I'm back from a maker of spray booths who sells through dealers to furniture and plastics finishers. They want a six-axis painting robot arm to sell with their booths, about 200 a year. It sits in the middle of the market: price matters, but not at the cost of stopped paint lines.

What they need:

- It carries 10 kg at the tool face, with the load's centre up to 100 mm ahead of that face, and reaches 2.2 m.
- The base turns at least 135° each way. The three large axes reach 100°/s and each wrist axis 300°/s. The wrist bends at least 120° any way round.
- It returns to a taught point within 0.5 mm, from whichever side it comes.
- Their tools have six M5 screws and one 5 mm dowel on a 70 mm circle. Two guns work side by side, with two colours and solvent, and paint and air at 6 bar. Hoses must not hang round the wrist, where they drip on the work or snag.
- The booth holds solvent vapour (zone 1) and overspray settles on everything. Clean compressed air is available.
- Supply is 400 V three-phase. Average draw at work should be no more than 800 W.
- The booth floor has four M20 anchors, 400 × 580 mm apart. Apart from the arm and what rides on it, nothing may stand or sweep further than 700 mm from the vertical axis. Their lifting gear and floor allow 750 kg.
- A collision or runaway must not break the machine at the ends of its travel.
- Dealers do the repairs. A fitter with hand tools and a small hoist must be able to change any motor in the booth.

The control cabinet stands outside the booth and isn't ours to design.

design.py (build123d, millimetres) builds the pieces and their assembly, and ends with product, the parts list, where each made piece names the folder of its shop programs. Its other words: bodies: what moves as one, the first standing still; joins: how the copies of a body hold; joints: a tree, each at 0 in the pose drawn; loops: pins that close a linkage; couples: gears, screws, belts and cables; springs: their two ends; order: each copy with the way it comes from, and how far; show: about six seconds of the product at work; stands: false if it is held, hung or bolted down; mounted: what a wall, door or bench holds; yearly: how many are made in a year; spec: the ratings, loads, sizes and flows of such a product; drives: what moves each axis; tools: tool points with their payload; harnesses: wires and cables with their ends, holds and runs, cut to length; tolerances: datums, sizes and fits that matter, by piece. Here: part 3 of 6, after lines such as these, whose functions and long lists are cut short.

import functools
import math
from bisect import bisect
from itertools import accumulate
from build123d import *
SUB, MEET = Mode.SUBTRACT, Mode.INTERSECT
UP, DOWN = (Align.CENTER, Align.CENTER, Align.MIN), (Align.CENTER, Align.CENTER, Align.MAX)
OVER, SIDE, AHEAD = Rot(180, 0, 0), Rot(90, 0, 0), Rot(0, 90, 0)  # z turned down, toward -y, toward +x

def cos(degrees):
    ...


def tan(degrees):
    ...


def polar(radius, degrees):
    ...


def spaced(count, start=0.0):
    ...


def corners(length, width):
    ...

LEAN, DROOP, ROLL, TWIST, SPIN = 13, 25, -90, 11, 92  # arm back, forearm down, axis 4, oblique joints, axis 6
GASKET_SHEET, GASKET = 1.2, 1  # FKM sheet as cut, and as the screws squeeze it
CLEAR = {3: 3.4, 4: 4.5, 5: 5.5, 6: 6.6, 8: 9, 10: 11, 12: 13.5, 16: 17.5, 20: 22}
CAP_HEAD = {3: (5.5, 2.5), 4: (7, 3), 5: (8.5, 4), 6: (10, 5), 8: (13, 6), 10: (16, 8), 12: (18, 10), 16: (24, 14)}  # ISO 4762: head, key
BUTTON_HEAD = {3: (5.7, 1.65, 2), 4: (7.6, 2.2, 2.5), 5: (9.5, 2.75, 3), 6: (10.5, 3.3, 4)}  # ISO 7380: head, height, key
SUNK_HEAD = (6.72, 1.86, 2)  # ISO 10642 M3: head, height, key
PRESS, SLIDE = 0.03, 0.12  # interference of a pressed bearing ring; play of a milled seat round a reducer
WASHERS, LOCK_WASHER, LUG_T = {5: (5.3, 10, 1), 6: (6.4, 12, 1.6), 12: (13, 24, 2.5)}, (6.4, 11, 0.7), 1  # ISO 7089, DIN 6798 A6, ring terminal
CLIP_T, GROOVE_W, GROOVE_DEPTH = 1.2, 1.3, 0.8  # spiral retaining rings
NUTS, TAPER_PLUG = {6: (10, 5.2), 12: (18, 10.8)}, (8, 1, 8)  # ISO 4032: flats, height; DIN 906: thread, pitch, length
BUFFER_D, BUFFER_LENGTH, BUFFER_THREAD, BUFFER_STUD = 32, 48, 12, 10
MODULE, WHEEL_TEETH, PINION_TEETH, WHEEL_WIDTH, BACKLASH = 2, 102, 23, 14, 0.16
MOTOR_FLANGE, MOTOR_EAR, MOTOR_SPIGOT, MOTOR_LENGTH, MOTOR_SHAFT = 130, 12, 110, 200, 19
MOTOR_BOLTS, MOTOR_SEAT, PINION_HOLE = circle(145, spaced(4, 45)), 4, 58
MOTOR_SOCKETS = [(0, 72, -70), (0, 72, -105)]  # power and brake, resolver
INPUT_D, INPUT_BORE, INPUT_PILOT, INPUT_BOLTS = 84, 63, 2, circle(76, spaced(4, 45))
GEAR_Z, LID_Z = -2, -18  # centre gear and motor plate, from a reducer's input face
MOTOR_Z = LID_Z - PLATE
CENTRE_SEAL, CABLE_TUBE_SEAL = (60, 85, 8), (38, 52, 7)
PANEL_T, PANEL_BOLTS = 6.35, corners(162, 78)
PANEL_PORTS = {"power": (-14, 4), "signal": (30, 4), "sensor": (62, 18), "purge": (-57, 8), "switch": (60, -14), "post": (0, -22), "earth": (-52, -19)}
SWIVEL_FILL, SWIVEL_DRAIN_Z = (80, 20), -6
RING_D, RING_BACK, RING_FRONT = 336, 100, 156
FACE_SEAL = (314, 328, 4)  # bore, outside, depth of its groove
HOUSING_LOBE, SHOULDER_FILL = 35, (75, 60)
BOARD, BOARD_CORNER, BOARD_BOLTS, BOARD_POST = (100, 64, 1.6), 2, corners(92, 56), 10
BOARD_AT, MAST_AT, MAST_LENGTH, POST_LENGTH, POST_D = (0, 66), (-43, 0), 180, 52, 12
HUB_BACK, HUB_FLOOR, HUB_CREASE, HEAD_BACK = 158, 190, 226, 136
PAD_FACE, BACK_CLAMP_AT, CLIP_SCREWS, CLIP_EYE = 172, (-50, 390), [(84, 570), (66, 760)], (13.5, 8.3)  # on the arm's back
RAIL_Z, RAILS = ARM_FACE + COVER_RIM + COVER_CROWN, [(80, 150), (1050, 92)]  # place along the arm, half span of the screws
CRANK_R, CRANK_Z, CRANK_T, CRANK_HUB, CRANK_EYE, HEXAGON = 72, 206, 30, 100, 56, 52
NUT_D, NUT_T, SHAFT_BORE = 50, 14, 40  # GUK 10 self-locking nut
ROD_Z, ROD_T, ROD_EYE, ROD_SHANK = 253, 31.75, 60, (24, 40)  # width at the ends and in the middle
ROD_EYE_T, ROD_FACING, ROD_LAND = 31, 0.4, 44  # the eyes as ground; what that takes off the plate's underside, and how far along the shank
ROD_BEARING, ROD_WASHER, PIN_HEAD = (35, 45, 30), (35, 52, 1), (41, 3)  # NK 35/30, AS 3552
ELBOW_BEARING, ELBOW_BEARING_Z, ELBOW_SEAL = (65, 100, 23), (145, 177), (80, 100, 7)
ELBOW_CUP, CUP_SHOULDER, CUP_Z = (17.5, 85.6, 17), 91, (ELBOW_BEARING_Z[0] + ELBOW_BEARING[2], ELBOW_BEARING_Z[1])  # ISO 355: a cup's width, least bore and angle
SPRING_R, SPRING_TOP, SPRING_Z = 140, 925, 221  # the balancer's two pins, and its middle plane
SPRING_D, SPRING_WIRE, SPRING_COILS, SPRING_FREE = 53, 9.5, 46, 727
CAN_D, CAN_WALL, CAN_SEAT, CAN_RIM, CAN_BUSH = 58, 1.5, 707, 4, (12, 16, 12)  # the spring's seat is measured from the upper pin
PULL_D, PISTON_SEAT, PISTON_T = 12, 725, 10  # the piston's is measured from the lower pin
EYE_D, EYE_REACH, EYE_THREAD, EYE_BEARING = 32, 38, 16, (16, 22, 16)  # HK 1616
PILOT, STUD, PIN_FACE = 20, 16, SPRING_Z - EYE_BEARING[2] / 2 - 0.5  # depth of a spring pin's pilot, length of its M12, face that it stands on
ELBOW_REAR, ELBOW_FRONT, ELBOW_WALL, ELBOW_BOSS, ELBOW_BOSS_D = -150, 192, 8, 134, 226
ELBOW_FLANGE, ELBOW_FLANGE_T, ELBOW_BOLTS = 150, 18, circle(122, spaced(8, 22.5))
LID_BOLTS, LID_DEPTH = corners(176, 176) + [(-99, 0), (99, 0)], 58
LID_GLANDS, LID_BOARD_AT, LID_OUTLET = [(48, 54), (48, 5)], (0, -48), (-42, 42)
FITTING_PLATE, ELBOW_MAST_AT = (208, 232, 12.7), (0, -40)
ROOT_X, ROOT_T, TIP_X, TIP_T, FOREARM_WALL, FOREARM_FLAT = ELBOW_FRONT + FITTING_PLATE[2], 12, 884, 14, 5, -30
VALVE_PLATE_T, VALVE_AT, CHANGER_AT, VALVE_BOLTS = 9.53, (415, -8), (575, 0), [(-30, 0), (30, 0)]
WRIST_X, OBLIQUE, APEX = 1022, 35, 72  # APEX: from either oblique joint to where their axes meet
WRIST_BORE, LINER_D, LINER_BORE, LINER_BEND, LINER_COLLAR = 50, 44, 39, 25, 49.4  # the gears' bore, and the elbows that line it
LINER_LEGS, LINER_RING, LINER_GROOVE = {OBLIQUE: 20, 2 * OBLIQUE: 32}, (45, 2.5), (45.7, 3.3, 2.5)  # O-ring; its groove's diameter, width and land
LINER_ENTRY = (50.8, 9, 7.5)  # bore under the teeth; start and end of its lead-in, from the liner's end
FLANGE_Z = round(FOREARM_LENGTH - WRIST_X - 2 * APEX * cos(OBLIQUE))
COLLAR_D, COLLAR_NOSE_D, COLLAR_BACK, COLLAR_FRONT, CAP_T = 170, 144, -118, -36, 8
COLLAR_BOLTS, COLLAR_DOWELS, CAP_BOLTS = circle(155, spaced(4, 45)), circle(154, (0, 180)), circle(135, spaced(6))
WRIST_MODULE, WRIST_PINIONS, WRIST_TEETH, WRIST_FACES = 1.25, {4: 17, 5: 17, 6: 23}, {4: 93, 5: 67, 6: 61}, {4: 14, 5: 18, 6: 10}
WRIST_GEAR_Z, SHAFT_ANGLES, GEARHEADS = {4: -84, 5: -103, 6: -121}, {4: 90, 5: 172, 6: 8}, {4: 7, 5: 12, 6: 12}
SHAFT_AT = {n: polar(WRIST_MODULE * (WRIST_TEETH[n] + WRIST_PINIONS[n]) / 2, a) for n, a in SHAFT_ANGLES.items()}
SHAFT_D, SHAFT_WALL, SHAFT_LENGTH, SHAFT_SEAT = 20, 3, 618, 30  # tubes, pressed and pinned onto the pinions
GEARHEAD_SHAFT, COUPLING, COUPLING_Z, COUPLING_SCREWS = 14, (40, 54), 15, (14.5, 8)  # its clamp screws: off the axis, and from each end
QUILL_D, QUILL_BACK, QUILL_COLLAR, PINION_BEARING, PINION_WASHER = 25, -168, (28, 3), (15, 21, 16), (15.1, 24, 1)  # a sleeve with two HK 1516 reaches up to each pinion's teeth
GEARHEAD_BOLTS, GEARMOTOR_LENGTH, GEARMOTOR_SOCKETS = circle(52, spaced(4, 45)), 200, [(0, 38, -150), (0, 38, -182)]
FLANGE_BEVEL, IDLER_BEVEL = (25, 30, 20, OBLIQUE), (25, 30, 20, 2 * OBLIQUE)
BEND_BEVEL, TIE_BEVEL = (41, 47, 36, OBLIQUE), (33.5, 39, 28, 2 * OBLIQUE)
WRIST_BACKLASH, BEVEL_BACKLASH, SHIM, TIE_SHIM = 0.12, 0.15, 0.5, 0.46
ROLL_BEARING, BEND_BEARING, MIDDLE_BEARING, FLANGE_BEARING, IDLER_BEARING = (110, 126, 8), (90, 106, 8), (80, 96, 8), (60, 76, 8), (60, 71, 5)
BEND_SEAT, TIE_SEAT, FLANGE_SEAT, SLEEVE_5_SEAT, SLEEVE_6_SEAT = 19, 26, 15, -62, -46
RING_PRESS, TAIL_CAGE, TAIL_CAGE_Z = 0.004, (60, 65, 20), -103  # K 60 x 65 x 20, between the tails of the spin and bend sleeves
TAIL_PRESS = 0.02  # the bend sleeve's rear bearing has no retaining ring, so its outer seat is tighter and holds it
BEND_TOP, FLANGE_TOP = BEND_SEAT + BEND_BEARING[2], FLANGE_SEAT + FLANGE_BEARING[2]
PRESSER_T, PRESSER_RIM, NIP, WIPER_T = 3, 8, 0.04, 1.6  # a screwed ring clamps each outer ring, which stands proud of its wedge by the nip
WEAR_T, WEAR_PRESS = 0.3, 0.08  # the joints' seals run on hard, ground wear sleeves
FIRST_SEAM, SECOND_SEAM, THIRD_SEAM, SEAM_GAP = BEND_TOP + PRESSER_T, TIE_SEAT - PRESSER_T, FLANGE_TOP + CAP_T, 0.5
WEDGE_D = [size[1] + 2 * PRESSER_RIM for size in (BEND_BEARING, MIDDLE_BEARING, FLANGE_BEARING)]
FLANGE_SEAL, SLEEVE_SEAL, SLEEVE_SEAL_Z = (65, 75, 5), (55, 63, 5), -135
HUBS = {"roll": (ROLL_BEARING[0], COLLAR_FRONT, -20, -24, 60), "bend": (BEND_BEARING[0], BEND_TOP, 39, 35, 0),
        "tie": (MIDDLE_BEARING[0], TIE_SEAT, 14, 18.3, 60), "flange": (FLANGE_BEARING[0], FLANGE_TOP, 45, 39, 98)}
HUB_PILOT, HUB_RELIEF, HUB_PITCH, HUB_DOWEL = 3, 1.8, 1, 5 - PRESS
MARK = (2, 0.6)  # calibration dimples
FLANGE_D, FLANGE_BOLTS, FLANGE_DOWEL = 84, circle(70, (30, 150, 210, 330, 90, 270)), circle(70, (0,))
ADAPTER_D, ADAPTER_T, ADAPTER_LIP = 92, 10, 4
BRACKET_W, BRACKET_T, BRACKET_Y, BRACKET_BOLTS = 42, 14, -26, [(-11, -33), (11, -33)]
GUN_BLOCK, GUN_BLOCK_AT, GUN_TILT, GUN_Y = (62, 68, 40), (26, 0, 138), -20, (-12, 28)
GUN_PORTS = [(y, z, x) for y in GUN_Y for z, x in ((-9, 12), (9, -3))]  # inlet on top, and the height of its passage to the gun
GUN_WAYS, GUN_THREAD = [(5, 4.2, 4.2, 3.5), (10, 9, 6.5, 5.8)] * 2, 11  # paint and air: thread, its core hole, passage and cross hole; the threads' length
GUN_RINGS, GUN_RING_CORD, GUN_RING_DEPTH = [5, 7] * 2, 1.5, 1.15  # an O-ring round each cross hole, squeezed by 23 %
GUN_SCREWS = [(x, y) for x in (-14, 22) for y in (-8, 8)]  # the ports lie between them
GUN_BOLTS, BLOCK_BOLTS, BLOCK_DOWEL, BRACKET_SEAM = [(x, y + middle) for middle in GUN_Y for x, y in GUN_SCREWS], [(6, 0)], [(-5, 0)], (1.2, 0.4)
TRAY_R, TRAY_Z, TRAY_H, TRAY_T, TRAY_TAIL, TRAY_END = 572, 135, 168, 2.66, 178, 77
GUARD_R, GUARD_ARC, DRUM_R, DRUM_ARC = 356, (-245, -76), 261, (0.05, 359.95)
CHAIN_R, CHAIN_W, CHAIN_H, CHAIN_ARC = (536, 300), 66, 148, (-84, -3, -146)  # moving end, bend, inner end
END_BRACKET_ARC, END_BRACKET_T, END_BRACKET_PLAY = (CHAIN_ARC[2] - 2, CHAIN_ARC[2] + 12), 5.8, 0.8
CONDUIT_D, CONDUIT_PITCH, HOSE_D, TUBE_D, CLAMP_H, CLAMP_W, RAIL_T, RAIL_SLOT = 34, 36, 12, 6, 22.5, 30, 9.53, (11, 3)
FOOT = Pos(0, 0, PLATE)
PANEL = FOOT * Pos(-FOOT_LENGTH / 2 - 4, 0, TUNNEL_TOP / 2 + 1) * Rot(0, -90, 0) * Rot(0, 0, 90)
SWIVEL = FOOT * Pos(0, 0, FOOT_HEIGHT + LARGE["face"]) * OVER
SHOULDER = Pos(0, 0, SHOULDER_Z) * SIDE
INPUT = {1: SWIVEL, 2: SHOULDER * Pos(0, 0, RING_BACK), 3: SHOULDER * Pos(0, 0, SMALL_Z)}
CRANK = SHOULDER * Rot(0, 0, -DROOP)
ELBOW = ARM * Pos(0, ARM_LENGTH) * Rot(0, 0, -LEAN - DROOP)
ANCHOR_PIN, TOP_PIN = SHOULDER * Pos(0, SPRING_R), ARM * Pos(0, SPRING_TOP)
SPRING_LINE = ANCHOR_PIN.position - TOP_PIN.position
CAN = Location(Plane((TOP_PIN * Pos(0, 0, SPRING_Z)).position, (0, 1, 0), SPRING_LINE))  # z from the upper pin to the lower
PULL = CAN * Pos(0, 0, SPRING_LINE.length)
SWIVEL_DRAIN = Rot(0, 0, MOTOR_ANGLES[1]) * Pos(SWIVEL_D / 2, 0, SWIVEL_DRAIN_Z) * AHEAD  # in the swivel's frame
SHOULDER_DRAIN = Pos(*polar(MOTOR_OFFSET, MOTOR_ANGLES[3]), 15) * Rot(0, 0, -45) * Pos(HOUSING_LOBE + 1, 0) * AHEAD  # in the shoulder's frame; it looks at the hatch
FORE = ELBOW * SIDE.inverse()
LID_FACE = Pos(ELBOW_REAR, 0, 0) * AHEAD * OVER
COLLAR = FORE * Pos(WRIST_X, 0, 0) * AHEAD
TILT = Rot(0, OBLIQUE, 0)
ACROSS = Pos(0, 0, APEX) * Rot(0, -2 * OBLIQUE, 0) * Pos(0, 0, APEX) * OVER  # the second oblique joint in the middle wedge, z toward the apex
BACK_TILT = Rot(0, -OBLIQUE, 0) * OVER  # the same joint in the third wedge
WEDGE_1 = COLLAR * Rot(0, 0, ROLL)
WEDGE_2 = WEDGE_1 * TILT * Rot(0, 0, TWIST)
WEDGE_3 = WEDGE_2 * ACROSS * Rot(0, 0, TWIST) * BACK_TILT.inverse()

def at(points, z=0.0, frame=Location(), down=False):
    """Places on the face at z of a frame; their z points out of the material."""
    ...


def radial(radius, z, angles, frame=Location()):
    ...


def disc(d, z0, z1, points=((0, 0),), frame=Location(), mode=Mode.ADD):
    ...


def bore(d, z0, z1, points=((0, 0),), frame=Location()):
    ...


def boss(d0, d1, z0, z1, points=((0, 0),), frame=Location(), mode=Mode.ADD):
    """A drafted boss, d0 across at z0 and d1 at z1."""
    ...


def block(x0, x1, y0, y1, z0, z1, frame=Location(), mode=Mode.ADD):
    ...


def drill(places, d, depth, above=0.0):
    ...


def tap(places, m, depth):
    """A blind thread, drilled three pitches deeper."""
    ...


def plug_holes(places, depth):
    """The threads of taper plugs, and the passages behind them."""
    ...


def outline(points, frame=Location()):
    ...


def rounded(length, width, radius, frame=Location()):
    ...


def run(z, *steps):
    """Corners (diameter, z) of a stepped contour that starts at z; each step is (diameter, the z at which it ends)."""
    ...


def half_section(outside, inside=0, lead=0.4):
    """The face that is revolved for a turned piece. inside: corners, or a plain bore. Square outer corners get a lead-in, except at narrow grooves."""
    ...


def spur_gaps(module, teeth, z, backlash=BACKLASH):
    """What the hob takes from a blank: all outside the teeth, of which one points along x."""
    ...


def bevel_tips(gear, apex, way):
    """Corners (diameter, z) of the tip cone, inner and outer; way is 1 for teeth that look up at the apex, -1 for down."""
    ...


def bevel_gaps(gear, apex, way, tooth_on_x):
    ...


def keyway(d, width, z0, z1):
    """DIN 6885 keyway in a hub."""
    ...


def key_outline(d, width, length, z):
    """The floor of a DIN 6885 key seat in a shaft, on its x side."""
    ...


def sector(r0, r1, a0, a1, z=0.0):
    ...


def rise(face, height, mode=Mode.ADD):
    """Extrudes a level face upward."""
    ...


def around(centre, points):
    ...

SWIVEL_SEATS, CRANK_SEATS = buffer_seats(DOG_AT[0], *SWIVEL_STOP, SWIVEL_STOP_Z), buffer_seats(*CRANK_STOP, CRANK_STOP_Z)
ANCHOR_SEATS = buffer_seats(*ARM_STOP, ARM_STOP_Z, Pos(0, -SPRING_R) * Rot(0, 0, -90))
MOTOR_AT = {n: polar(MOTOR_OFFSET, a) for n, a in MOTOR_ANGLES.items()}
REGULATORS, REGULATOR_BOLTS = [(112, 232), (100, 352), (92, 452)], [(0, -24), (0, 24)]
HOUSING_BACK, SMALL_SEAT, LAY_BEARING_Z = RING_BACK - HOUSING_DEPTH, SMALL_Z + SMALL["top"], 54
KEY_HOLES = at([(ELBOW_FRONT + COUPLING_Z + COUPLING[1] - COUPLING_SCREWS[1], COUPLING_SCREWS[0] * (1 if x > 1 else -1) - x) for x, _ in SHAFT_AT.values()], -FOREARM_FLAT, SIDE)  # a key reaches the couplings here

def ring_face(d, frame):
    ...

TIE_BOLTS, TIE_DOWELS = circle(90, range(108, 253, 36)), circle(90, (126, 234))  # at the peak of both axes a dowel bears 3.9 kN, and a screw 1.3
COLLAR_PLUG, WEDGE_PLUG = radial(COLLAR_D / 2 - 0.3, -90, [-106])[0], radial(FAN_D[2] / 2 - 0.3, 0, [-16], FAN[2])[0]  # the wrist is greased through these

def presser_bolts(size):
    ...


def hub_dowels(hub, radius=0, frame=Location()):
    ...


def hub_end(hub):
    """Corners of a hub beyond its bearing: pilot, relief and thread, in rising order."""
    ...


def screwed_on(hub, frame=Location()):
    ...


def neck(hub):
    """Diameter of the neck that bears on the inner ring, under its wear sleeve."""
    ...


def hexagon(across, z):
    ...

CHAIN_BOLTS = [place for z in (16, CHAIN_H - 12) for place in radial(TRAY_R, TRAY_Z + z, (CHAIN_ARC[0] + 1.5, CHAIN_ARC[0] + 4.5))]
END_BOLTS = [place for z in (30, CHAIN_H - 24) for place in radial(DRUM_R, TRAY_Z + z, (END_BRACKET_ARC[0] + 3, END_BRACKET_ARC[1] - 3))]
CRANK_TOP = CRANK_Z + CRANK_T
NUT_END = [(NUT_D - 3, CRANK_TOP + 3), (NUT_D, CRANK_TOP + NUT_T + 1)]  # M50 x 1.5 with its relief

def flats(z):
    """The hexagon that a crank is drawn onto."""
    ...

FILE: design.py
def make_elbow_shaft():
    face, end = ELBOW_BOSS - ELBOW_FLANGE_T, CRANK_Z - 1
    with BuildPart() as p:
        revolve(half_section(run(face, (ELBOW_FLANGE - 0.15, ELBOW_BOSS), (ELBOW_SEAL[0], ELBOW_BEARING_Z[0]), (ELBOW_BEARING[0], end), (59.8, CRANK_TOP - 0.5), *NUT_END), SHAFT_BORE, 1), Axis.Z)
        flats(end)
        bore(CLEAR[10], face, ELBOW_BOSS, ELBOW_BOLTS)
        bore(17.5, face + 9, ELBOW_BOSS, ELBOW_BOLTS)
    return p.part


def make_ring(inner, outer, height, lead=0.4):
    """Spacers, sleeves and plain seals."""
    with BuildPart() as p:
        revolve(half_section(run(0, (outer, height)), inner, lead), Axis.Z)
    return p.part


ELBOW_SPACER = (ELBOW_BEARING[0] + 0.2, 78, CRANK_Z - ELBOW_BEARING_Z[1] - ELBOW_BEARING[2])
CONE_SPACER = (ELBOW_BEARING[0] + 0.2, 73, CUP_Z[1] - CUP_Z[0])
PIN_CLIP_Z = ROD_Z + ROD_EYE_T + ROD_WASHER[2] + 0.25


def make_crank_pin():
    """Pressed in from behind, up to its head."""
    d = ROD_BEARING[0]
    with BuildPart() as p:
        revolve(half_section(run(CRANK_Z + 0.2, (PIN_HEAD[0], CRANK_Z + PIN_HEAD[1]), *grooved(d - 0.03, PIN_CLIP_Z, -1), (d - 0.03, PIN_CLIP_Z + 3.5))), Axis.Z)
    return p.part


PIN_TOP, PIN_FLATS = SPRING_Z + 18, (19, 7)


def make_spring_pin():
    """Its journal goes on as a pilot that takes the bending; the M12 below only holds it in."""
    floor, (across, height) = PIN_FACE - PILOT, PIN_FLATS
    with BuildPart() as p:
        revolve(half_section(run(floor - STUD, (12, floor - 3), (9.4, floor), (EYE_BEARING[0] - 0.03, 2 * SPRING_Z - PIN_FACE), (24, PIN_TOP))), Axis.Z)
        for turn in (0, 180):
            block(across / 2, 20, -20, 20, PIN_TOP - height, PIN_TOP, Rot(0, 0, turn), SUB)
    return p.part


SPRING_LENGTH, CAN_BORE = round(CAN_SEAT + PISTON_SEAT - SPRING_LINE.length, 2), CAN_D - 2 * CAN_WALL
CAN_LENGTH = CAN_SEAT + CAN_BUSH[2] - EYE_REACH - 2 * CAN_RIM
PULL_LENGTH, PULL_THREADS, TOMMY = PISTON_SEAT + PISTON_T - EYE_REACH + EYE_THREAD, (24, 31), (4, 36)  # the tommy hole, and how far it is from the lower end


def make_can_cap():
    with BuildPart() as p:
        revolve(half_section(run(-EYE_THREAD, (PULL_D, -3), (9.4, 0), (CAN_D, CAN_RIM), (CAN_BORE - 0.3, CAN_RIM + 6))), Axis.Z)
    return p.part


def make_can_gland():
    _, seat, length = CAN_BUSH
    with BuildPart() as p:
        revolve(half_section(run(0, (CAN_BORE - 0.3, length - CAN_RIM), (CAN_D, length)), seat - PRESS), Axis.Z)
    return p.part


def make_piston():
    with BuildPart() as p:
        revolve(half_section(run(-PISTON_T, (CAN_BORE - 0.4, 0), (SPRING_D - 2 * SPRING_WIRE - 1, PISTON_T))), Axis.Z)
        bore(PULL_D, -PISTON_T, PISTON_T)
    return p.part


def make_pull_rod():
    with BuildPart() as p:
        disc(PULL_D, 0, PULL_LENGTH)
        drill(radial(PULL_D, PULL_LENGTH - TOMMY[1], [0]), TOMMY[0], 2 * PULL_D)
    return p.part


def make_tie_post(length):
    """A cable tie goes round it, or through the eye at its end."""
    with BuildPart() as p:
        revolve(half_section(run(-11, (8, -2.5), (6.2, 0), (POST_D, length))), Axis.Z)
        drill(radial(POST_D, length - 6, [0]), 5.5, 2 * POST_D)
    return p.part


# ================================================================ wrist
def grooved(d, z, way):
    """Steps up to and through the groove of a retaining ring at z: way is 1 in a bore, -1 on a shaft."""
    return (d, z), (d + way * 2 * GROOVE_DEPTH, z + GROOVE_W)


def groove_below(seat):
    """Where the groove starts whose retaining ring holds a shim tight under a bearing's face."""
    return seat - SHIM - CLIP_T


def groove_above(top):
    return top + SHIM + CLIP_T - GROOVE_W

BACK_PLATE_Z, JOURNAL = TIP_X - WRIST_X, PINION_BEARING[0]
PINION_FACES = {n: (z - 1, z + WRIST_FACES[n]) for n, z in WRIST_GEAR_Z.items()}
# its teeth and its drive shaft locate a pinion on its sleeve, each on a thrust washer
QUILL_FRONTS, SHAFT_END = {n: start - PINION_WASHER[2] - 0.1 for n, (start, _) in PINION_FACES.items()}, QUILL_BACK - PINION_WASHER[2] - 0.1
SHAFT_PIN = radial(SHAFT_D / 2, SHAFT_END - SHAFT_SEAT / 2, [0])[0]


def make_drive_shaft():
    with BuildPart() as p:
        disc(SHAFT_D, SHAFT_END - SHAFT_LENGTH, SHAFT_END)
        chamfer(p.edges().filter_by(GeomType.CIRCLE), 1)
        bore(SHAFT_D - 2 * SHAFT_WALL, SHAFT_END - SHAFT_LENGTH, SHAFT_END)
        bore(JOURNAL - PRESS, SHAFT_END - SHAFT_SEAT - 2, SHAFT_END)
        drill([SHAFT_PIN], 5, SHAFT_D)
    return p.part


def make_wrist_pinion(axis):
    (start, end), teeth = PINION_FACES[axis], WRIST_PINIONS[axis]
    with BuildPart() as p:
        revolve(half_section(run(SHAFT_END - SHAFT_SEAT, (JOURNAL, start), (WRIST_MODULE * (teeth + 2), end))), Axis.Z)
        rise(spur_gaps(WRIST_MODULE, teeth, start, WRIST_BACKLASH), end - start, SUB)
        drill([SHAFT_PIN], 5, SHAFT_D)
    return p.part


def make_pinion_sleeve(axis):
    """Its collar is shut in between the back plate and the forearm."""
    d, width = QUILL_COLLAR
    with BuildPart() as p:
        revolve(half_section(run(QUILL_BACK, (QUILL_D, BACK_PLATE_Z + 0.1), (d, BACK_PLATE_Z + width), (QUILL_D + PRESS, QUILL_FRONTS[axis])), PINION_BEARING[1] - PRESS), Axis.Z)
    return p.part


SPIN_POCKET = 34


def make_back_plate():
    with BuildPart() as p:
        revolve(half_section(run(BACK_PLATE_Z, (COLLAR_D, COLLAR_BACK)),
                             run(BACK_PLATE_Z, (WRIST_BORE - 2, SLEEVE_SEAL_Z), (SLEEVE_SEAL[1], SLEEVE_SEAL_Z + 6), (70, WRIST_GEAR_Z[6] - 1), (82, COLLAR_BACK))), Axis.Z)
        bore(QUILL_D, BACK_PLATE_Z, COLLAR_BACK, SHAFT_AT.values())
        bore(QUILL_COLLAR[0] + 0.5, BACK_PLATE_Z, BACK_PLATE_Z + QUILL_COLLAR[1], SHAFT_AT.values())
        bore(SPIN_POCKET, QUILL_FRONTS[6], COLLAR_BACK, [SHAFT_AT[6]])
        bore(CLEAR[6], BACK_PLATE_Z, COLLAR_BACK, COLLAR_BOLTS)
        bore(5, BACK_PLATE_Z, COLLAR_BACK, COLLAR_DOWELS)
    return p.part


COLLAR_SHOULDER, COLLAR_SEAT, COLLAR_ROOM = -72, -67, PINION_FACES[4][1] + 1
COLLAR_SCALLOPS = [rounded(31, 10.6, 5.29, Rot(0, 0, a) * Pos(math.hypot(*COLLAR_BOLTS[0]) + 10.2, 0, COLLAR_SEAT)) for a in spaced(4, 45)]


def make_collar():
    seat = COLLAR_FRONT - ROLL_BEARING[2] - SHIM
    with BuildPart() as p:
        revolve(half_section([(COLLAR_D, COLLAR_BACK), (COLLAR_D, COLLAR_SHOULDER), (COLLAR_NOSE_D, COLLAR_FRONT - NIP)],
                             run(COLLAR_BACK, (138, PINION_FACES[6][1] + 1), (132, COLLAR_ROOM), (121, seat), (ROLL_BEARING[1] - PRESS, COLLAR_FRONT - NIP))), Axis.Z)
        bore(QUILL_D + 1, COLLAR_BACK, COLLAR_ROOM, [SHAFT_AT[4]])
        bore(CLEAR[6], COLLAR_BACK, COLLAR_FRONT, COLLAR_BOLTS)
        for scallop in COLLAR_SCALLOPS:
            rise(scallop, COLLAR_FRONT - COLLAR_SEAT, SUB)
        drill(at(COLLAR_DOWELS, COLLAR_BACK, down=True), 5, 10)
        tap(at(CAP_BOLTS, COLLAR_FRONT), 3, 8)
        plug_holes([COLLAR_PLUG], 22)
    return p.part


def cap_mark(outside, hub):
    return radial(outside / 2, CAP_T / 4, [HUBS[hub][4]])[0]


def make_cap(size, seal, outside, bolts, hub):
    """Clamps a bearing's outer ring and holds its shaft seal. At the axis' zero, the hub's first dowel stands by the dimple."""
    with BuildPart() as p:
        revolve(half_section(run(0, (outside, CAP_T)), run(0, (size[1] - 5, CAP_T - seal[2]), (seal[1], CAP_T))), Axis.Z)
        bore(CLEAR[3], 0, CAP_T, bolts)
        bore(6, CAP_T - 3.5, CAP_T, bolts)
        drill([cap_mark(outside, hub)], *MARK)
    return p.part


ROLL_SEAL = (ROLL_BEARING[0] + 5, 124, 5)
COLLAR_CAP, FLANGE_CAP = (ROLL_BEARING, ROLL_SEAL, COLLAR_NOSE_D, CAP_BOLTS, "roll"), (FLANGE_BEARING, FLANGE_SEAL, WEDGE_D[2], presser_bolts(FLANGE_BEARING), "flange")


def wiper(size):
    return size[0] + 5, size[1] - 2, WIPER_T


def make_presser(size):
    """Clamps the outer ring of an oblique joint's bearing, and holds its wiper."""
    with BuildPart() as p:
        revolve(half_section(run(0, (size[1] + 2 * PRESSER_RIM, PRESSER_T)), run(0, (size[1] - 5, PRESSER_T - WIPER_T), (wiper(size)[1], PRESSER_T)), 0), Axis.Z)
        with Locations(*at(presser_bolts(size), PRESSER_T)):
            CounterSinkHole(CLEAR[3] / 2, SUNK_HEAD[0] / 2, counter_sink_angle=90)
    return p.part


def housed(size, seat):
    """Steps of a bore from its shoulder, past a bearing and its shim, through the retaining ring's groove."""
    groove = groove_above(seat + size[2])
    return (size[1] - RING_PRESS, groove), (size[1] + 2 * GROOVE_DEPTH, groove + GROOVE_W)


def make_roll_sleeve():
    back, seat, d, (_, big, width) = WRIST_GEAR_Z[4], COLLAR_FRONT - ROLL_BEARING[2] - SHIM, ROLL_BEARING[0], MIDDLE_BEARING
    with BuildPart() as p:
        revolve(half_section(run(back, (WRIST_MODULE * (WRIST_TEETH[4] + 2), back + WRIST_FACES[4]), (d + 3, seat)) + [(d - 0.01, seat), *hub_end("roll")],
                             run(back, (big - TAIL_PRESS, back + width + 0.5), (91, SLEEVE_5_SEAT), *housed(MIDDLE_BEARING, SLEEVE_5_SEAT), (big, -46), (100, HUBS["roll"][2]))), Axis.Z)
        rise(spur_gaps(WRIST_MODULE, WRIST_TEETH[4], back, WRIST_BACKLASH), WRIST_FACES[4], SUB)
        drill(hub_dowels("roll", d / 2), HUB_DOWEL, 7)
    return p.part


GEAR_HUB, GEAR_BORE, GEAR_PIN_HOLE = 7, {5: 72, 6: 56}, 4.01


def gear_pins(axis, radius=0, frame=Location()):
    return radial(radius, WRIST_GEAR_Z[axis] - GEAR_HUB / 2, spaced(4), frame)


def make_input_gear(axis):
    back, face = WRIST_GEAR_Z[axis], WRIST_FACES[axis]
    with BuildPart() as p:
        revolve(half_section(run(back - GEAR_HUB, (GEAR_BORE[axis] + 7, back), (WRIST_MODULE * (WRIST_TEETH[axis] + 2), back + face)), GEAR_BORE[axis]), Axis.Z)
        rise(spur_gaps(WRIST_MODULE, WRIST_TEETH[axis], back, WRIST_BACKLASH), face, SUB)
        drill(gear_pins(axis, GEAR_BORE[axis] / 2 + 4), 4, 5)
    return p.part


def shimmed(size, seat):
    """Steps of a shaft from a retaining ring's groove up to the shoulder beyond a bearing that lies between two shims."""
    return (size[0] - 2 * GROOVE_DEPTH, groove_below(seat) + GROOVE_W), (size[0] + RING_PRESS, seat + size[2] + SHIM)


TAIL_GROOVES = TAIL_CAGE_Z - GROOVE_W, TAIL_CAGE_Z + TAIL_CAGE[2]  # two retaining rings keep the needle cage on the spin sleeve


def make_bend_sleeve():
    back, (inner, outer) = WRIST_GEAR_Z[5] - GEAR_HUB, bevel_tips(BEND_BEVEL, 0, 1)
    with BuildPart() as p:
        revolve(half_section(run(back, (GEAR_BORE[5] - 0.01, WRIST_GEAR_Z[5] + WRIST_FACES[5]), (MIDDLE_BEARING[0] + RING_PRESS, groove_below(SLEEVE_5_SEAT)),
                                 *shimmed(MIDDLE_BEARING, SLEEVE_5_SEAT), (MIDDLE_BEARING[0] + 5, -28), outer),
                             run(back, (66, TAIL_GROOVES[0]), (TAIL_CAGE[1], TAIL_GROOVES[1] + GROOVE_W), (66, SLEEVE_6_SEAT - 3), (71, SLEEVE_6_SEAT),
                                 *housed(FLANGE_BEARING, SLEEVE_6_SEAT), (FLANGE_BEARING[1], -23), inner)), Axis.Z)
        add(bevel_gaps(BEND_BEVEL, 0, 1, True), mode=SUB)
        drill(gear_pins(5, GEAR_BORE[5] / 2 + 1), GEAR_PIN_HOLE, 5)
    return p.part


def liner_entry(gear, apex, way):
    """Corners of a lined gear's bore, in rising order. It is eased under the teeth, so that they don't cut the O-ring on its way in."""
    (d, start, stop), leg = LINER_ENTRY, LINER_LEGS[gear[3]]
    return [(WRIST_BORE, apex - way * (leg - stop)), (d, apex - way * (leg - start)), bevel_tips((d / 2, *gear[1:]), apex, way)[0]][::way]


def make_spin_sleeve():
    back, race, (_, outer) = SLEEVE_SEAL_Z + 0.5, TAIL_CAGE[0] - 0.02, bevel_tips(FLANGE_BEVEL, 0, 1)
    with BuildPart() as p:
        revolve(half_section(run(back, (SLEEVE_SEAL[0], WRIST_GEAR_Z[6] - GEAR_HUB), (GEAR_BORE[6] - 0.01, WRIST_GEAR_Z[6] + WRIST_FACES[6]), *(step for z in TAIL_GROOVES for step in grooved(race, z, -1)),
                                 (race, groove_below(SLEEVE_6_SEAT)), *shimmed(FLANGE_BEARING, SLEEVE_6_SEAT), (FLANGE_BEARING[0] + 4, -34), outer),
                             [(WRIST_BORE, back), *liner_entry(FLANGE_BEVEL, 0, 1)]), Axis.Z)
        add(bevel_gaps(FLANGE_BEVEL, 0, 1, True), mode=SUB)
        drill(gear_pins(6, GEAR_BORE[6] / 2 + 1), GEAR_PIN_HOLE, 5)
    return p.part


IDLER_TOP = TIE_SEAT + 2 * IDLER_BEARING[2]
IDLER_SEAT = [*grooved(IDLER_BEARING[1], groove_below(TIE_SEAT), 1), (IDLER_BEARING[1] - RING_PRESS, IDLER_TOP)]
TIE_FOOT_D, TIE_FOOT, TIE_CUT = 100.92, 5, (12, 16)


def make_idler():
    d, back, front = IDLER_BEARING[0], bevel_tips(FLANGE_BEVEL, 0, -1), bevel_tips(IDLER_BEVEL, APEX, 1)
    with BuildPart() as p:
        revolve(half_section(run(back[1][1], (d, TIE_SEAT - 3), (d + 4, TIE_SEAT - SHIM), *grooved(d + RING_PRESS, groove_above(IDLER_TOP), -1), front[1]),
                             liner_entry(FLANGE_BEVEL, 0, -1) + liner_entry(IDLER_BEVEL, APEX, 1)), Axis.Z)
        add(bevel_gaps(FLANGE_BEVEL, 0, -1, False) + bevel_gaps(IDLER_BEVEL, APEX, 1, True), mode=SUB)
    return p.part


def make_tie_gear():
    """Stands on the first wedge by a half foot, and reaches through the middle wedge to the third wedge's hub."""
    inner, outer = bevel_tips(TIE_BEVEL, APEX, 1)
    with BuildPart() as p:
        revolve(half_section(run(0, (TIE_FOOT_D, TIE_FOOT), outer), run(0, *IDLER_SEAT, inner)), Axis.Z)
        block(TIE_CUT[0], 60, -60, 60, 0, TIE_CUT[1], mode=SUB)
        bore(CLEAR[4], 0, TIE_FOOT, TIE_BOLTS)
        bore(6.01, 0, TIE_FOOT, TIE_DOWELS)
        add(bevel_gaps(TIE_BEVEL, APEX, 1, True), mode=SUB)
    return p.part


def make_tie_shim():
    """Lies under the tie gear's foot. It is cut in a set of gauges, and the one is taken that sets the tie bevels."""
    with BuildPart() as p:
        disc(TIE_FOOT_D - 0.4, 0, TIE_SHIM)
        bore(IDLER_BEARING[1], 0, TIE_SHIM)
        block(TIE_CUT[0], 60, -60, 60, 0, TIE_SHIM, mode=SUB)
        bore(CLEAR[4], 0, TIE_SHIM, TIE_BOLTS)
        bore(CLEAR[6], 0, TIE_SHIM, TIE_DOWELS)
    return p.part


def make_bend_hub():
    d, (inner, outer) = BEND_BEARING[0], bevel_tips(BEND_BEVEL, 0, -1)
    with BuildPart() as p:
        revolve(half_section([outer, (outer[0], BEND_SEAT - SHIM), (d - 0.01, BEND_SEAT - SHIM), *hub_end("bend")], [inner, (inner[0], HUBS["bend"][2])]), Axis.Z)
        add(bevel_gaps(BEND_BEVEL, 0, -1, False), mode=SUB)
        drill(hub_dowels("bend", d / 2), HUB_DOWEL, 7)
    return p.part


def make_tie_hub():
    (d, _, width), (inner, outer) = MIDDLE_BEARING, bevel_tips(TIE_BEVEL, APEX, 1)
    shoulder = TIE_SEAT + width + SHIM
    with BuildPart() as p:
        revolve(half_section([*hub_end("tie"), (d - 0.01, shoulder)] + run(shoulder, (d + 4, shoulder + 3), outer), run(HUBS["tie"][2], *IDLER_SEAT, inner)), Axis.Z)
        add(bevel_gaps(TIE_BEVEL, APEX, 1, False), mode=SUB)
        drill(hub_dowels("tie", d / 2), HUB_DOWEL, 7)
    return p.part


def make_output_gear():
    d, shoulder, (_, outer) = FLANGE_BEARING[0], FLANGE_SEAT - SHIM, bevel_tips(FLANGE_BEVEL, 0, -1)
    with BuildPart() as p:
        revolve(half_section(run(outer[1], (d, shoulder - 1.5), (d + 4, shoulder)) + [(d - 0.01, shoulder), *hub_end("flange")], [*liner_entry(FLANGE_BEVEL, 0, -1), (WRIST_BORE, HUBS["flange"][2])]), Axis.Z)
        add(bevel_gaps(FLANGE_BEVEL, 0, -1, False), mode=SUB)
        drill(hub_dowels("flange", d / 2), HUB_DOWEL, 7)
    return p.part


def make_tool_flange():
    with BuildPart() as p:
        revolve(half_section(run(FLANGE_TOP, (neck("flange"), THIRD_SEAM + SEAM_GAP), (FLANGE_D, FLANGE_Z)), WRIST_BORE), Axis.Z)
        screwed_on("flange")
        tap(at(FLANGE_BOLTS, FLANGE_Z), 5, 12)  # tool face: six M5 and a dowel on a 70 circle
        drill(at(FLANGE_DOWEL, FLANGE_Z), 5, 9)
    return p.part


def liner_mouths(angle):
    """The two ends of a liner, looking into it."""
    return [Pos(0, 0, -LINER_LEGS[angle]), Rot(0, angle, 0) * Pos(0, 0, LINER_LEGS[angle]) * OVER]


def make_liner(angle):
    """An elbow that covers a bevel mesh from the hoses. Its legs stand on O-rings in the bores of the two gears, which turn round it; their angle keeps it still."""
    (floor, width, land), reach = LINER_GROOVE, LINER_BEND * tan(angle / 2)
    bend, leg = Pos(0, 0, -reach), LINER_LEGS[angle] - reach
    with BuildPart() as p:
        revolve(ring_face(LINER_D, bend) - ring_face(LINER_BORE, bend), Axis((LINER_BEND, 0, -reach), (0, 1, 0)), angle)
        for mouth in liner_mouths(angle):
            revolve(mouth * half_section(run(0, (LINER_COLLAR, land), (floor, land + width), (LINER_COLLAR, 2 * land + width), (LINER_D, leg)),
                                         [(LINER_BORE + 6, 0), (LINER_BORE + 2, 2), (LINER_BORE, 6), (LINER_BORE, leg)], 0), Axis.Z.located(mouth))
    return p.part


# ================================================================ tool
def make_adapter():
    with BuildPart() as p:
        revolve(half_section(run(-ADAPTER_LIP, (ADAPTER_D, ADAPTER_T)), run(-ADAPTER_LIP, (FLANGE_D + 0.2, 0), (WRIST_BORE, ADAPTER_T)), 1), Axis.Z)
        bore(CLEAR[5], 0, ADAPTER_T, FLANGE_BOLTS[:4] + BRACKET_BOLTS)
        bore(9.5, 0, 5.5, BRACKET_BOLTS)
        bore(5.1, 0, ADAPTER_T, FLANGE_DOWEL)
    return p.part


BRACKET_PAD = Pos(GUN_BLOCK_AT[0], GUN_BLOCK_AT[2]) * Rot(0, 0, -GUN_TILT)


def make_gun_bracket():
    """Lies on its inner side; x is the tool's x, y the tool's z."""
    with BuildPart() as p:
        rise(outline([(-BRACKET_W / 2, ADAPTER_T), (BRACKET_W / 2, ADAPTER_T), (BRACKET_W / 2 + 18, 130), (18 - BRACKET_W / 2, 130)]), BRACKET_T)
        rise(rounded(GUN_BLOCK[0], GUN_BLOCK[2], 3, BRACKET_PAD), BRACKET_T)
        fillet(p.edges().filter_by(Axis.Z).sort_by_distance((38, 121, BRACKET_T / 2))[0], 6)
        bore(CLEAR[5], 0, BRACKET_T, BLOCK_BOLTS, BRACKET_PAD)
        bore(4, 0, BRACKET_T, BLOCK_DOWEL, BRACKET_PAD)
        extrude(rounded(BRACKET_SEAM[0], GUN_BLOCK[2] + 2, 0.59, at(BLOCK_BOLTS, BRACKET_T, BRACKET_PAD)[0]), BRACKET_SEAM[1], dir=(0, 0, -1), mode=SUB)
        tap(at([(x, BRACKET_T / 2) for x, _ in BRACKET_BOLTS], -ADAPTER_T, SIDE), 5, 17)
    return p.part


GUN_INLETS = [Pos(-GUN_BLOCK[0] / 2, y, z) * Rot(0, -90, 0) for y, z, _ in GUN_PORTS]
GUN_RECESSES = [((x, y), d + 2 * GUN_RING_CORD) for (y, _, x), d in zip(GUN_PORTS, GUN_RINGS)]


def make_gun_block():
    height, width, depth = GUN_BLOCK
    with BuildPart() as p:
        extrude(rounded(height, depth, 3, Pos(0, BRACKET_Y, 0) * SIDE), -width)
        tap(at(BLOCK_BOLTS, -BRACKET_Y, SIDE), 5, 12.5)
        bore(CLEAR[5], -depth / 2, depth / 2, GUN_BOLTS)
        drill(at(BLOCK_DOWEL, -BRACKET_Y, SIDE), 4, 10)
        for inlet, (y, z, x), (thread, core, passage, cross) in zip(GUN_INLETS, GUN_PORTS, GUN_WAYS):
            drill([inlet], thread, GUN_THREAD)
            drill([inlet], core, GUN_THREAD + 3)
            drill([inlet], passage, height / 2 + x + 3.5)
            bore(cross, z, depth / 2, [(x, y)])
        for spot, d in GUN_RECESSES:
            bore(d, depth / 2 - GUN_RING_DEPTH, depth / 2, [spot])
    return p.part


# ================================================================ bought units and standard parts
def make_reducer_case(size):
    with BuildPart() as p:
        revolve(half_section(run(0, (size["body"] - 0.03, size["seat"]), (size["flange"], size["top"]), (size["body"] - 0.03, size["case"])),
                             run(0, (size["output"], 10), (size["output"] + 8, size["case"] - 10), (size["output"], size["case"])), 0), Axis.Z)
        bore(CLEAR[size["bolt"]], size["seat"], size["top"], size["bolts"])
    return p.part


def make_reducer_output(size):
    d = size["output"] - 0.04
    with BuildPart() as p:
        revolve(half_section(run(1, (d, 10.02), (d + 8, size["case"] - 10.02), (d, size["face"])), run(1, (INPUT_D, 10), (INPUT_D + 8, 30), (INPUT_D, size["face"] - 10), (CENTRE_SEAL[1], size["face"])), 0), Axis.Z)
        drill(at(size["out_bolts"], size["face"]), size["out_bolt"], 24)
    return p.part


def make_reducer_input():
    d = INPUT_D - 0.04
    with BuildPart() as p:
        revolve(half_section(run(GEAR_Z - INPUT_PILOT, (d, 10.02), (d + 8, 29.98), (d, 40)), INPUT_BORE, 0), Axis.Z)
        drill(at(INPUT_BOLTS, GEAR_Z - INPUT_PILOT, down=True), 5, 13)
    return p.part


def sockets(places, sizes):
    """Keyed sockets on a motor's side, open toward y."""
    for (x, y, z), (long, wide, deep) in zip(places, sizes):
        block(x - long / 2 - 2, x + long / 2 + 2, y - 12, y, z - wide / 2 - 2, z + wide / 2 + 2)
        block(x - long / 2, x + long / 2, y - deep, y, z - wide / 2, z + wide / 2, mode=SUB)


SOCKET_SIZES = [(14.2, 10, 9), (13.3, 7.3, 6)]  # Mini-Fit 2x3, Micro-Fit 2x4


def make_motor():
    with BuildPart() as p:
        rise(rounded(MOTOR_FLANGE, MOTOR_FLANGE, 24, Pos(0, 0, -MOTOR_EAR)), MOTOR_EAR)
        rise(outline([(*polar(64 / cos(22.5), a), -135) for a in spaced(8, 22.5)]), 135 - MOTOR_EAR)
        revolve(half_section(run(-MOTOR_LENGTH, (84, -176), (108, -135)), lead=3), Axis.Z)
        disc(MOTOR_SPIGOT - 0.03, 0, 2.8)
        sockets(MOTOR_SOCKETS, SOCKET_SIZES)
        bore(CLEAR[8], -MOTOR_EAR, 0, MOTOR_BOLTS)
        revolve(half_section(run(-190, (20.04, -120), (70.6, -25), (20.04, 3)), lead=0), Axis.Z, mode=SUB)
    return p.part


def make_motor_rotor():
    with BuildPart() as p:
        revolve(half_section(run(-189, (20, -119.98), (70, -25.02), (20, 3), (MOTOR_SHAFT - 0.01, 36)), lead=0), Axis.Z)
        extrude(key_outline(MOTOR_SHAFT, 6, 22, 23), 6)
    return p.part


def make_gearmotor():
    with BuildPart() as p:
        disc(39.97, 0, 3)
        disc(60, -52, 0)
        rise(rounded(60, 60, 10, Pos(0, 0, -168)), 116)
        disc(58, -GEARMOTOR_LENGTH, -168)
        sockets(GEARMOTOR_SOCKETS, SOCKET_SIZES)
        drill(at(GEARHEAD_BOLTS), 5, 10)
        revolve(half_section(run(-40, (40.04, -14), (17.04, 3)), lead=0), Axis.Z, mode=SUB)
    return p.part


def make_gearmotor_output():
    with BuildPart() as p:
        revolve(half_section(run(-39.98, (40, -14.02), (17, COUPLING_Z), (GEARHEAD_SHAFT - 0.01, 40)), lead=0), Axis.Z)
        extrude(key_outline(GEARHEAD_SHAFT, 5, 20, 28), 5)
    return p.part


def make_coupling():
    """Two slit clamp hubs and their spider; a cone leads the drive shaft into the front one."""
    (d, length), (off, end) = COUPLING, COUPLING_SCREWS
    with BuildPart() as p:
        revolve(half_section(run(0, (d, length)), run(0, (GEARHEAD_SHAFT, length / 2 - 1), (SHAFT_D, length - 3)) + [(SHAFT_D + 4, length)]), Axis.Z)
        keyway(GEARHEAD_SHAFT, 5, 0, length / 2 - 1)
        for z in (end, length - end):
            block(0, d, -0.75, 0.75, z - end, z + end, mode=SUB)
            bore(9, 5, d, [(off, z)], SIDE)
    return p.part


def make_bearing_ring(size, outer):
    d, big, width = size
    land, track = (big - d) * 0.38, d + (big - d) * 0.74
    with BuildPart() as p:
        if outer:
            revolve(half_section(run(0, (big, width)), run(0, (big - land, width / 4 - 0.01), (track + 0.02, width * 0.75 + 0.01), (big - land, width)), 0), Axis.Z)
        else:
            revolve(half_section(run(0, (d + land, width / 4), (track, width * 0.75), (d + land, width)), d, 0), Axis.Z)
    return p.part


def make_taper_ring(size, outer):
    """The cup of a taper roller bearing, its back face on z = 0, or the cone with its rollers."""
    (d, big, width), (cup, race, angle) = size, ELBOW_CUP
    with BuildPart() as p:
        if outer:
            revolve(half_section(run(0, (big, cup)), [(race + 2 * z * tan(angle), z) for z in (0, cup)], 0), Axis.Z)
        else:
            revolve(half_section([*run(0, (d + 9, 2)), *((race + 2 * z * tan(angle) - 0.02, z) for z in (2, cup - 1.5)), *run(width - 4, (d + 19, width))], d, 0), Axis.Z)
    return p.part


def make_retaining_ring(d, way):
    """For a bore (way 1) or a shaft (way -1) of diameter d."""
    sizes = sorted((d + way * 2 * GROOVE_DEPTH, d - way * 3))
    with BuildPart() as p:
        rise(sector(sizes[0] / 2, sizes[1] / 2, 4, 356), CLIP_T)
    return p.part


def shim_size(d):
    """Bore and outside of the shim for a shaft, or for a bore, of diameter d."""
    return (d + 0.1, d + 4) if d in [row[0] for row in HUBS.values()] else (d - 4, d - 0.15)


def make_shim(d):
    return make_ring(*shim_size(d), SHIM, 0)


def make_wear_sleeve(hub):
    return make_ring(neck(hub) - WEAR_PRESS, neck(hub) + 2 * WEAR_T, WEAR_SLEEVES[hub][0], 0)


def make_buffer():
    with BuildPart() as p:
        revolve(half_section(run(-BUFFER_STUD, (BUFFER_THREAD, 0), (BUFFER_D, BUFFER_LENGTH)), lead=1), Axis.Z)
    return p.part


def make_face_seal():
    inner, outer, deep = FACE_SEAL
    inner, outer, lip = inner - 0.8, outer + 0.8, deep + HUB_BACK - RING_FRONT + 0.8  # foot and lip are squeezed by a tenth
    with BuildPart() as p:
        revolve(half_section([(outer, 0), (outer, 2), (inner + 7, 2.5), (outer - 1.5, lip), (outer - 4.5, lip)], [(inner, 0), (inner, 3.5)], 0), Axis.Z)
    return p.part


def make_o_ring(d, cord):
    with BuildPart() as p:
        Torus((d + cord) / 2, cord / 2)
    return p.part


def make_lock_nut():
    with BuildPart() as p:
        revolve(half_section([(61, 0), (70, 2.5), (70, NUT_T)], NUT_D), Axis.Z)
        for turn in spaced(4):
            block(32.5, 36, -3, 3, 0, NUT_T, Rot(0, 0, turn), SUB)
    return p.part


def make_key(d, width, length):
    with BuildPart() as p:
        extrude(key_outline(d, width, length, 0), width)
    return p.part


def make_fitting(thread, reach, across, collar, height, passage, inner=0):
    """Glands, unions, sockets and plugs: a thread below z = 0, a hexagon and a collar above; inner: a second collar beyond the thread."""
    with BuildPart() as p:
        disc(thread, -reach, 0)
        rise(hexagon(across, 0), min(across / 3, 7))
        revolve(half_section(run(1, (collar, height)), lead=0.6), Axis.Z)
        if inner:
            disc(thread - 3, -reach - inner, -reach)
        if passage:
            bore(passage, -reach - inner, height + across)
    return p.part


def make_purge_switch():
    """Its diaphragm lies between the port in its side, open to the foot, and the one through its stud, open to the booth."""
    with BuildPart() as p:
        add(make_fitting(10, 7, 19, 20, 44, 0))
        bore(4, -7, 10)
        drill(radial(10, 16, [180]), 4, 12)
    return p.part


def make_screw_plug():
    with BuildPart() as p:
        revolve(half_section(run(-12, (16, 0), (21, 3))), Axis.Z)
        rise(hexagon(8, -4.5), 8, SUB)
    return p.part


def make_taper_plug():
    d, _, length = TAPER_PLUG
    with BuildPart() as p:
        revolve(half_section(run(-length, (d, 0))), Axis.Z)
        rise(hexagon(d / 2, -d / 2), d, SUB)
    return p.part


def make_tube_clip():
    """Its screw stands on the origin."""
    x, z = CLIP_EYE
    with BuildPart() as p:
        disc(2 * z, -7.2, 7.2, [CLIP_EYE], SIDE)
        block(-6, x - 1, -6, 6, 0, 1.8)
        bore(2 * TUBE_D, -8, 8, [CLIP_EYE], SIDE)
        bore(5.3, 0, 1.8)
    return p.part


GLAND_BEND = Pos(32, 0, 7)
GLAND_MOUTH = GLAND_BEND * Rot(0, 45, 0) * Pos(-GLAND_BEND.position.X, 0, 0)


def make_gland():
    with BuildPart() as p:
        add(make_fitting(32, 11, 41, 36, 7, 26))
        revolve(Pos(0, 0, 7) * (ring_face(36, Location()) - ring_face(26, Location())), Axis(GLAND_BEND.position, (0, 1, 0)), 45)
        add(GLAND_MOUTH * Solid.revolve(half_section(run(0, (40, 24)), run(0, (26, 2), (CONDUIT_D, 24))), 360, Axis.Z))
    return p.part


def make_standoff():
    with BuildPart() as p:
        rise(hexagon(5.5, 0), BOARD_POST)
        disc(3, -6, 0)
        bore(3, BOARD_POST - 6, BOARD_POST)
    return p.part


def make_chain():
    """From its bracket on the tray's wall, through its bend, to the coupling plate at its inner end."""
    (outer, inner), (start, bend, end) = CHAIN_R, CHAIN_ARC
    loop, half = (outer - inner) / 2, CHAIN_W / 2
    turn = Pos(*polar(inner + loop, bend))
    links = [Rot(0, 0, a) * Pos(outer, 0) for a in range(start + 10, bend, 7)] + [turn * Rot(0, 0, bend + a) * Pos(loop, 0) for a in range(15, 180, 30)] + [Rot(0, 0, a) * Pos(inner, 0) for a in range(bend - 6, end, -13)]
    with BuildPart() as p:
        for z in (0, CHAIN_H - 9):
            for band in (sector(outer - half, outer + half, start, bend, z), turn * sector(loop - half, loop + half, bend, bend + 180, z), sector(inner - half, inner + half, end, bend, z)):
                rise(band, 9)
        with Locations(*[link * Pos(side * (half - 4), 0, 1) for link in links for side in (-1, 1)]):
            Box(5, 24, CHAIN_H - 2, align=UP)
        with Locations(*[link * Pos(0, 30, CHAIN_H) for link in links]):
            Box(CHAIN_W + 14, 1.5, 3, mode=SUB)
        rise(sector(TRAY_R - TRAY_T - 12, TRAY_R - TRAY_T, start, start + 6), CHAIN_H)
        boss(11, 7, CHAIN_H, CHAIN_H + 4, [polar(outer + side * 16, start + a) for side in (-1, 1) for a in (1.5, 4.5)])  # the bracket's screws
        block(inner - half, inner + half, -8, 0, 0, CHAIN_H, Rot(0, 0, end))
        drill(CHAIN_HOLES, 6, 16)
    return p.part


def make_end_bracket():
    """Its back is screwed to the drum; its two jaws take the pivots of the chain's last link, the lower one level with the shelf."""
    gap = CHAIN_H + END_BRACKET_PLAY
    with BuildPart() as p:
        rise(sector(DRUM_R, CHAIN_R[1] + CHAIN_W / 2, *END_BRACKET_ARC, TRAY_Z), gap + 2 * TRAY_T)
        bore(2 * TRAY_R, TRAY_Z + TRAY_T, TRAY_Z + TRAY_T + gap)
        rise(sector(DRUM_R, DRUM_R + END_BRACKET_T, *END_BRACKET_ARC, TRAY_Z), gap + 2 * TRAY_T)
        drill(END_BOLTS, 6, 1, END_BRACKET_T + 1)
    return p.part


CHAIN_HOLES = [Pos(0, 0, -TRAY_Z - TRAY_T) * place for place in CHAIN_BOLTS]
VALVE_BLOCK, NIPPLE = (100, 60, 41), 10
REAR_PORTS = [Pos(-VALVE_BLOCK[0] / 2, y, z) * Rot(0, -90, 0) for y in (21, 7, -7, -21) for z in (14, 32)]
FRONT_PORTS = [Pos(VALVE_BLOCK[0] / 2, y, z) * AHEAD for y in (8, -8) for z in (10, 26)]
FACE_PORTS = at([(x, y) for x in (-42, 42) for y in (20, -20)], VALVE_BLOCK[2])
# Three manifolds of one series, each bored for its own circuit: name as sold, and the ports that it has at the rear, at the front and on its face
MANIFOLDS = {
    "Air manifold": ("air manifold, eight separate through ways, the two large ones with air-piloted valves, 10 bar", range(8), range(4), range(4)),
    "Valve block": ("paint valve manifold, one inlet to two gun valves and a dump valve, air-piloted, and two through ways for air, 10 bar", (2, 6), range(4), range(4)),
    "Colour changer": ("colour change valve manifold, two colours and solvent to one outlet, air-piloted, and a through way for the dump, 10 bar", (1, 3, 7), (0, 1, 3), (0, 2, 3)),
}


def make_manifold(name):
    """A body with four valve stations, of which the spare ones are capped, and its push-in ports."""
    with BuildPart() as p:
        rise(rounded(*VALVE_BLOCK[:2], 3), VALVE_BLOCK[2])
        boss(22, 20, VALVE_BLOCK[2], VALVE_BLOCK[2] + 14, corners(28, 30))
        with Locations(*[ports[k] for ports, used in zip((REAR_PORTS, FRONT_PORTS, FACE_PORTS), MANIFOLDS[name][1:]) for k in used]):
            Cylinder(5.5, NIPPLE, align=UP)
        bore(CLEAR[5], 0, VALVE_BLOCK[2], VALVE_BOLTS)
    return p.part


REGULATOR_CAP = Pos(17, 0, 31) * AHEAD


def make_regulator():
    with BuildPart() as p:
        rise(rounded(28, 62, 5), 5)
        rise(rounded(34, 34, 4), 48)
        disc(11, 0, 27, frame=Pos(0, 0, 30) * Rot(0, -90, 0))
        for y in (-11, 11):
            disc(8, 0, 24, frame=Pos(0, y, 10) * AHEAD)
        bore(CLEAR[5], 0, 5, REGULATOR_BOLTS)
        drill([REGULATOR_CAP], 20, 9)
    return p.part

def make_regulator_cap(length):
    with BuildPart() as p:
        revolve(REGULATOR_CAP * half_section([(20, -7), (20, 0), (24, 0), (24, 5), (31, 5), (29, length - 3), (22, length)]), Axis((0, 0, 31), (1, 0, 0)))
    return p.part


def make_gun():
    """Sprays along x; its manifold face lies on z = 0."""
    axis = Pos(0, 0, 17) * AHEAD
    with BuildPart() as p:
        revolve(axis * half_section(run(-26, (39, -12), (37, -11), (39, 28), (34, 31), (37, 48)) + [(28, 54)], lead=1), Axis((0, 0, 17), (1, 0, 0)))
        block(-24, 28, -13, 13, 0, 14)
        block(-30, 60, -20, 20, -5, 0, mode=SUB)
        drill(at(GUN_SCREWS, down=True), 5, 12)
        for (_, _, x), (*_, cross) in zip(GUN_PORTS[:2], GUN_WAYS):
            bore(cross, 0, 10, [(x, 0)])
    return p.part


def make_gun_cap():
    with BuildPart() as p:
        revolve(Pos(0, 0, 17) * AHEAD * half_section(run(-35, (20, -26)), lead=1.5), Axis((0, 0, 17), (1, 0, 0)))
    return p.part


def make_nozzle():
    with BuildPart() as p:
        revolve(Pos(0, 0, 17) * AHEAD * half_section([(20, 54), (18, 58), (6, 63)], 1.4, 0), Axis((0, 0, 17), (1, 0, 0)))
    return p.part


@functools.cache
def make_fastener(name):
    standard, size = name.split()
    d, length = (int(v) for v in (size.lstrip("M") + "x0").split("x")[:2])
    with BuildPart() as p:
        if standard == "ISO2338":
            disc(d, 0, length)
        elif standard == "DIN7979":
            disc(d, 0, length)
            bore(3, length - 5, length)
        elif standard == "ISO7089":
            add(make_ring(*WASHERS[d], 0))
        elif standard == "ISO4032":
            rise(hexagon(NUTS[d][0], 0), NUTS[d][1])
            bore(d, 0, NUTS[d][1])
        else:
            disc(d, -length, 0)
        if standard == "ISO4762":
            disc(CAP_HEAD[d][0], 0, d)
            rise(hexagon(CAP_HEAD[d][1], d * 0.45), d, SUB)
        elif standard == "ISO7380":
            head, height, key = BUTTON_HEAD[d]
            revolve(half_section([(head, 0), (head, height * 0.15), (head * 0.85, height * 0.6), (key * 1.3, height)], lead=0), Axis.Z)
            rise(hexagon(key, height * 0.4), height, SUB)
        elif standard == "ISO10642":
            head, height, key = SUNK_HEAD
            boss(head, d, 0, -height)
            rise(hexagon(key, -0.7 * height), height, SUB)
        elif standard == "ISO4017":
            rise(hexagon(16, 0), 6.4)
        elif standard == "ISO4026":
            rise(hexagon(d / 2, -d / 2), d, SUB)
    return p.part


# ================================================================ places
def meshed(centre, wheel_angle, wheel, pinion):
    """The place of a pinion at centre whose teeth lie in the gaps of a wheel on the origin."""
    way = math.degrees(math.atan2(centre[1], centre[0]))
    return Pos(*centre) * Rot(0, 0, way + 180 + 180 / pinion + (way - wheel_angle) * wheel / pinion)


def up(frame, z):
    return frame * Pos(0, 0, z)


MAIN, WRIST = (1, 2, 3), (4, 5, 6)
MOTOR_PLANE = {1: up(SWIVEL, MOTOR_Z), 2: up(INPUT[3], MOTOR_Z), 3: up(INPUT[3], MOTOR_Z)}
MOTOR = {n: MOTOR_PLANE[n] * Pos(*MOTOR_AT[n]) * Rot(0, 0, -90 * (n == 1)) for n in MAIN}
ROTOR = {n: MOTOR_PLANE[n] * meshed(MOTOR_AT[n], 0, WHEEL_TEETH, PINION_TEETH) for n in MAIN}
LAYSHAFT = SHOULDER * meshed(MOTOR_AT[2], 0, WHEEL_TEETH, PINION_TEETH)
PINION = {1: up(ROTOR[1], 3), 2: up(LAYSHAFT, LAY_BEARING_Z + 12), 3: up(ROTOR[3], 3)}
SHAFT = {n: COLLAR * meshed(SHAFT_AT[n], ROLL + turn, WRIST_TEETH[n], WRIST_PINIONS[n]) for n, turn in zip(WRIST, (0, TWIST, SPIN))}
PLATE_FACE = FORE * Pos(ELBOW_FRONT, 0, 0) * AHEAD
GEARMOTOR = {n: PLATE_FACE * Pos(*SHAFT_AT[n]) * Rot(0, 0, turn) for n, turn in zip(WRIST, (90, 180, 180))}
OUTPUT = {n: PLATE_FACE * Pos(x, y) * Rot(0, 0, 180 * (x > 1)) for n, (x, y) in SHAFT_AT.items()}  # the couplings' screws lie under the key holes
JOINT_1, JOINT_2, TIE_HUB = WEDGE_1 * TILT, WEDGE_2 * ACROSS, WEDGE_3 * BACK_TILT
BEND_SLEEVE, SPIN_SLEEVE = WEDGE_1 * Rot(0, 0, TWIST), WEDGE_1 * Rot(0, 0, SPIN)
IDLERS = [JOINT_1 * Rot(0, 0, SPIN), TIE_HUB * Rot(0, 0, 180 / IDLER_BEVEL[2] - SPIN)]
PANEL_FACE, LID, FORE_SIDE = up(PANEL, GASKET + PANEL_T), up(FORE * LID_FACE, GASKET), up(FORE * SIDE, -FOREARM_FLAT)
BOARD_POSTS = at(around(BOARD_AT, BOARD_BOLTS), 0, MOTOR_PLANE[3], True)
BOARDS = [*at([BOARD_AT], -BOARD_POST, MOTOR_PLANE[3], True), *at([LID_BOARD_AT], LID_DEPTH - 22, LID, True)]
MASTS = [*at([PANEL_PORTS["post"]], GASKET, PANEL, True), *at([MAST_AT], 0, MOTOR_PLANE[1], True), *at([MAST_AT], 0, MOTOR_PLANE[3], True), *at([ELBOW_MAST_AT], 0, PLATE_FACE, True)]
BUFFERS = [frame * seat for frame, seats in ((FOOT, SWIVEL_SEATS), (ANCHOR_PIN, ANCHOR_SEATS), (up(CRANK, CRANK_Z), CRANK_SEATS), (up(ELBOW, CRANK_Z), CRANK_SEATS)) for seat in seats]
EYES = [CAN * AHEAD.inverse(), PULL * AHEAD]
TAPER_PLUGS = [*at([SWIVEL_FILL], 0, MOTOR_PLANE[1], True), SWIVEL * SWIVEL_DRAIN, *at([SHOULDER_FILL], 0, MOTOR_PLANE[3], True), SHOULDER * SHOULDER_DRAIN,
               COLLAR * COLLAR_PLUG, WEDGE_2 * WEDGE_PLUG, *(FORE * place for place in KEY_HOLES)]
PINS = [frame * Pos(-CRANK_R, 0) for frame in (CRANK, ELBOW)]
CLAMP_Z = RAIL_Z + RAIL_T + CLAMP_H
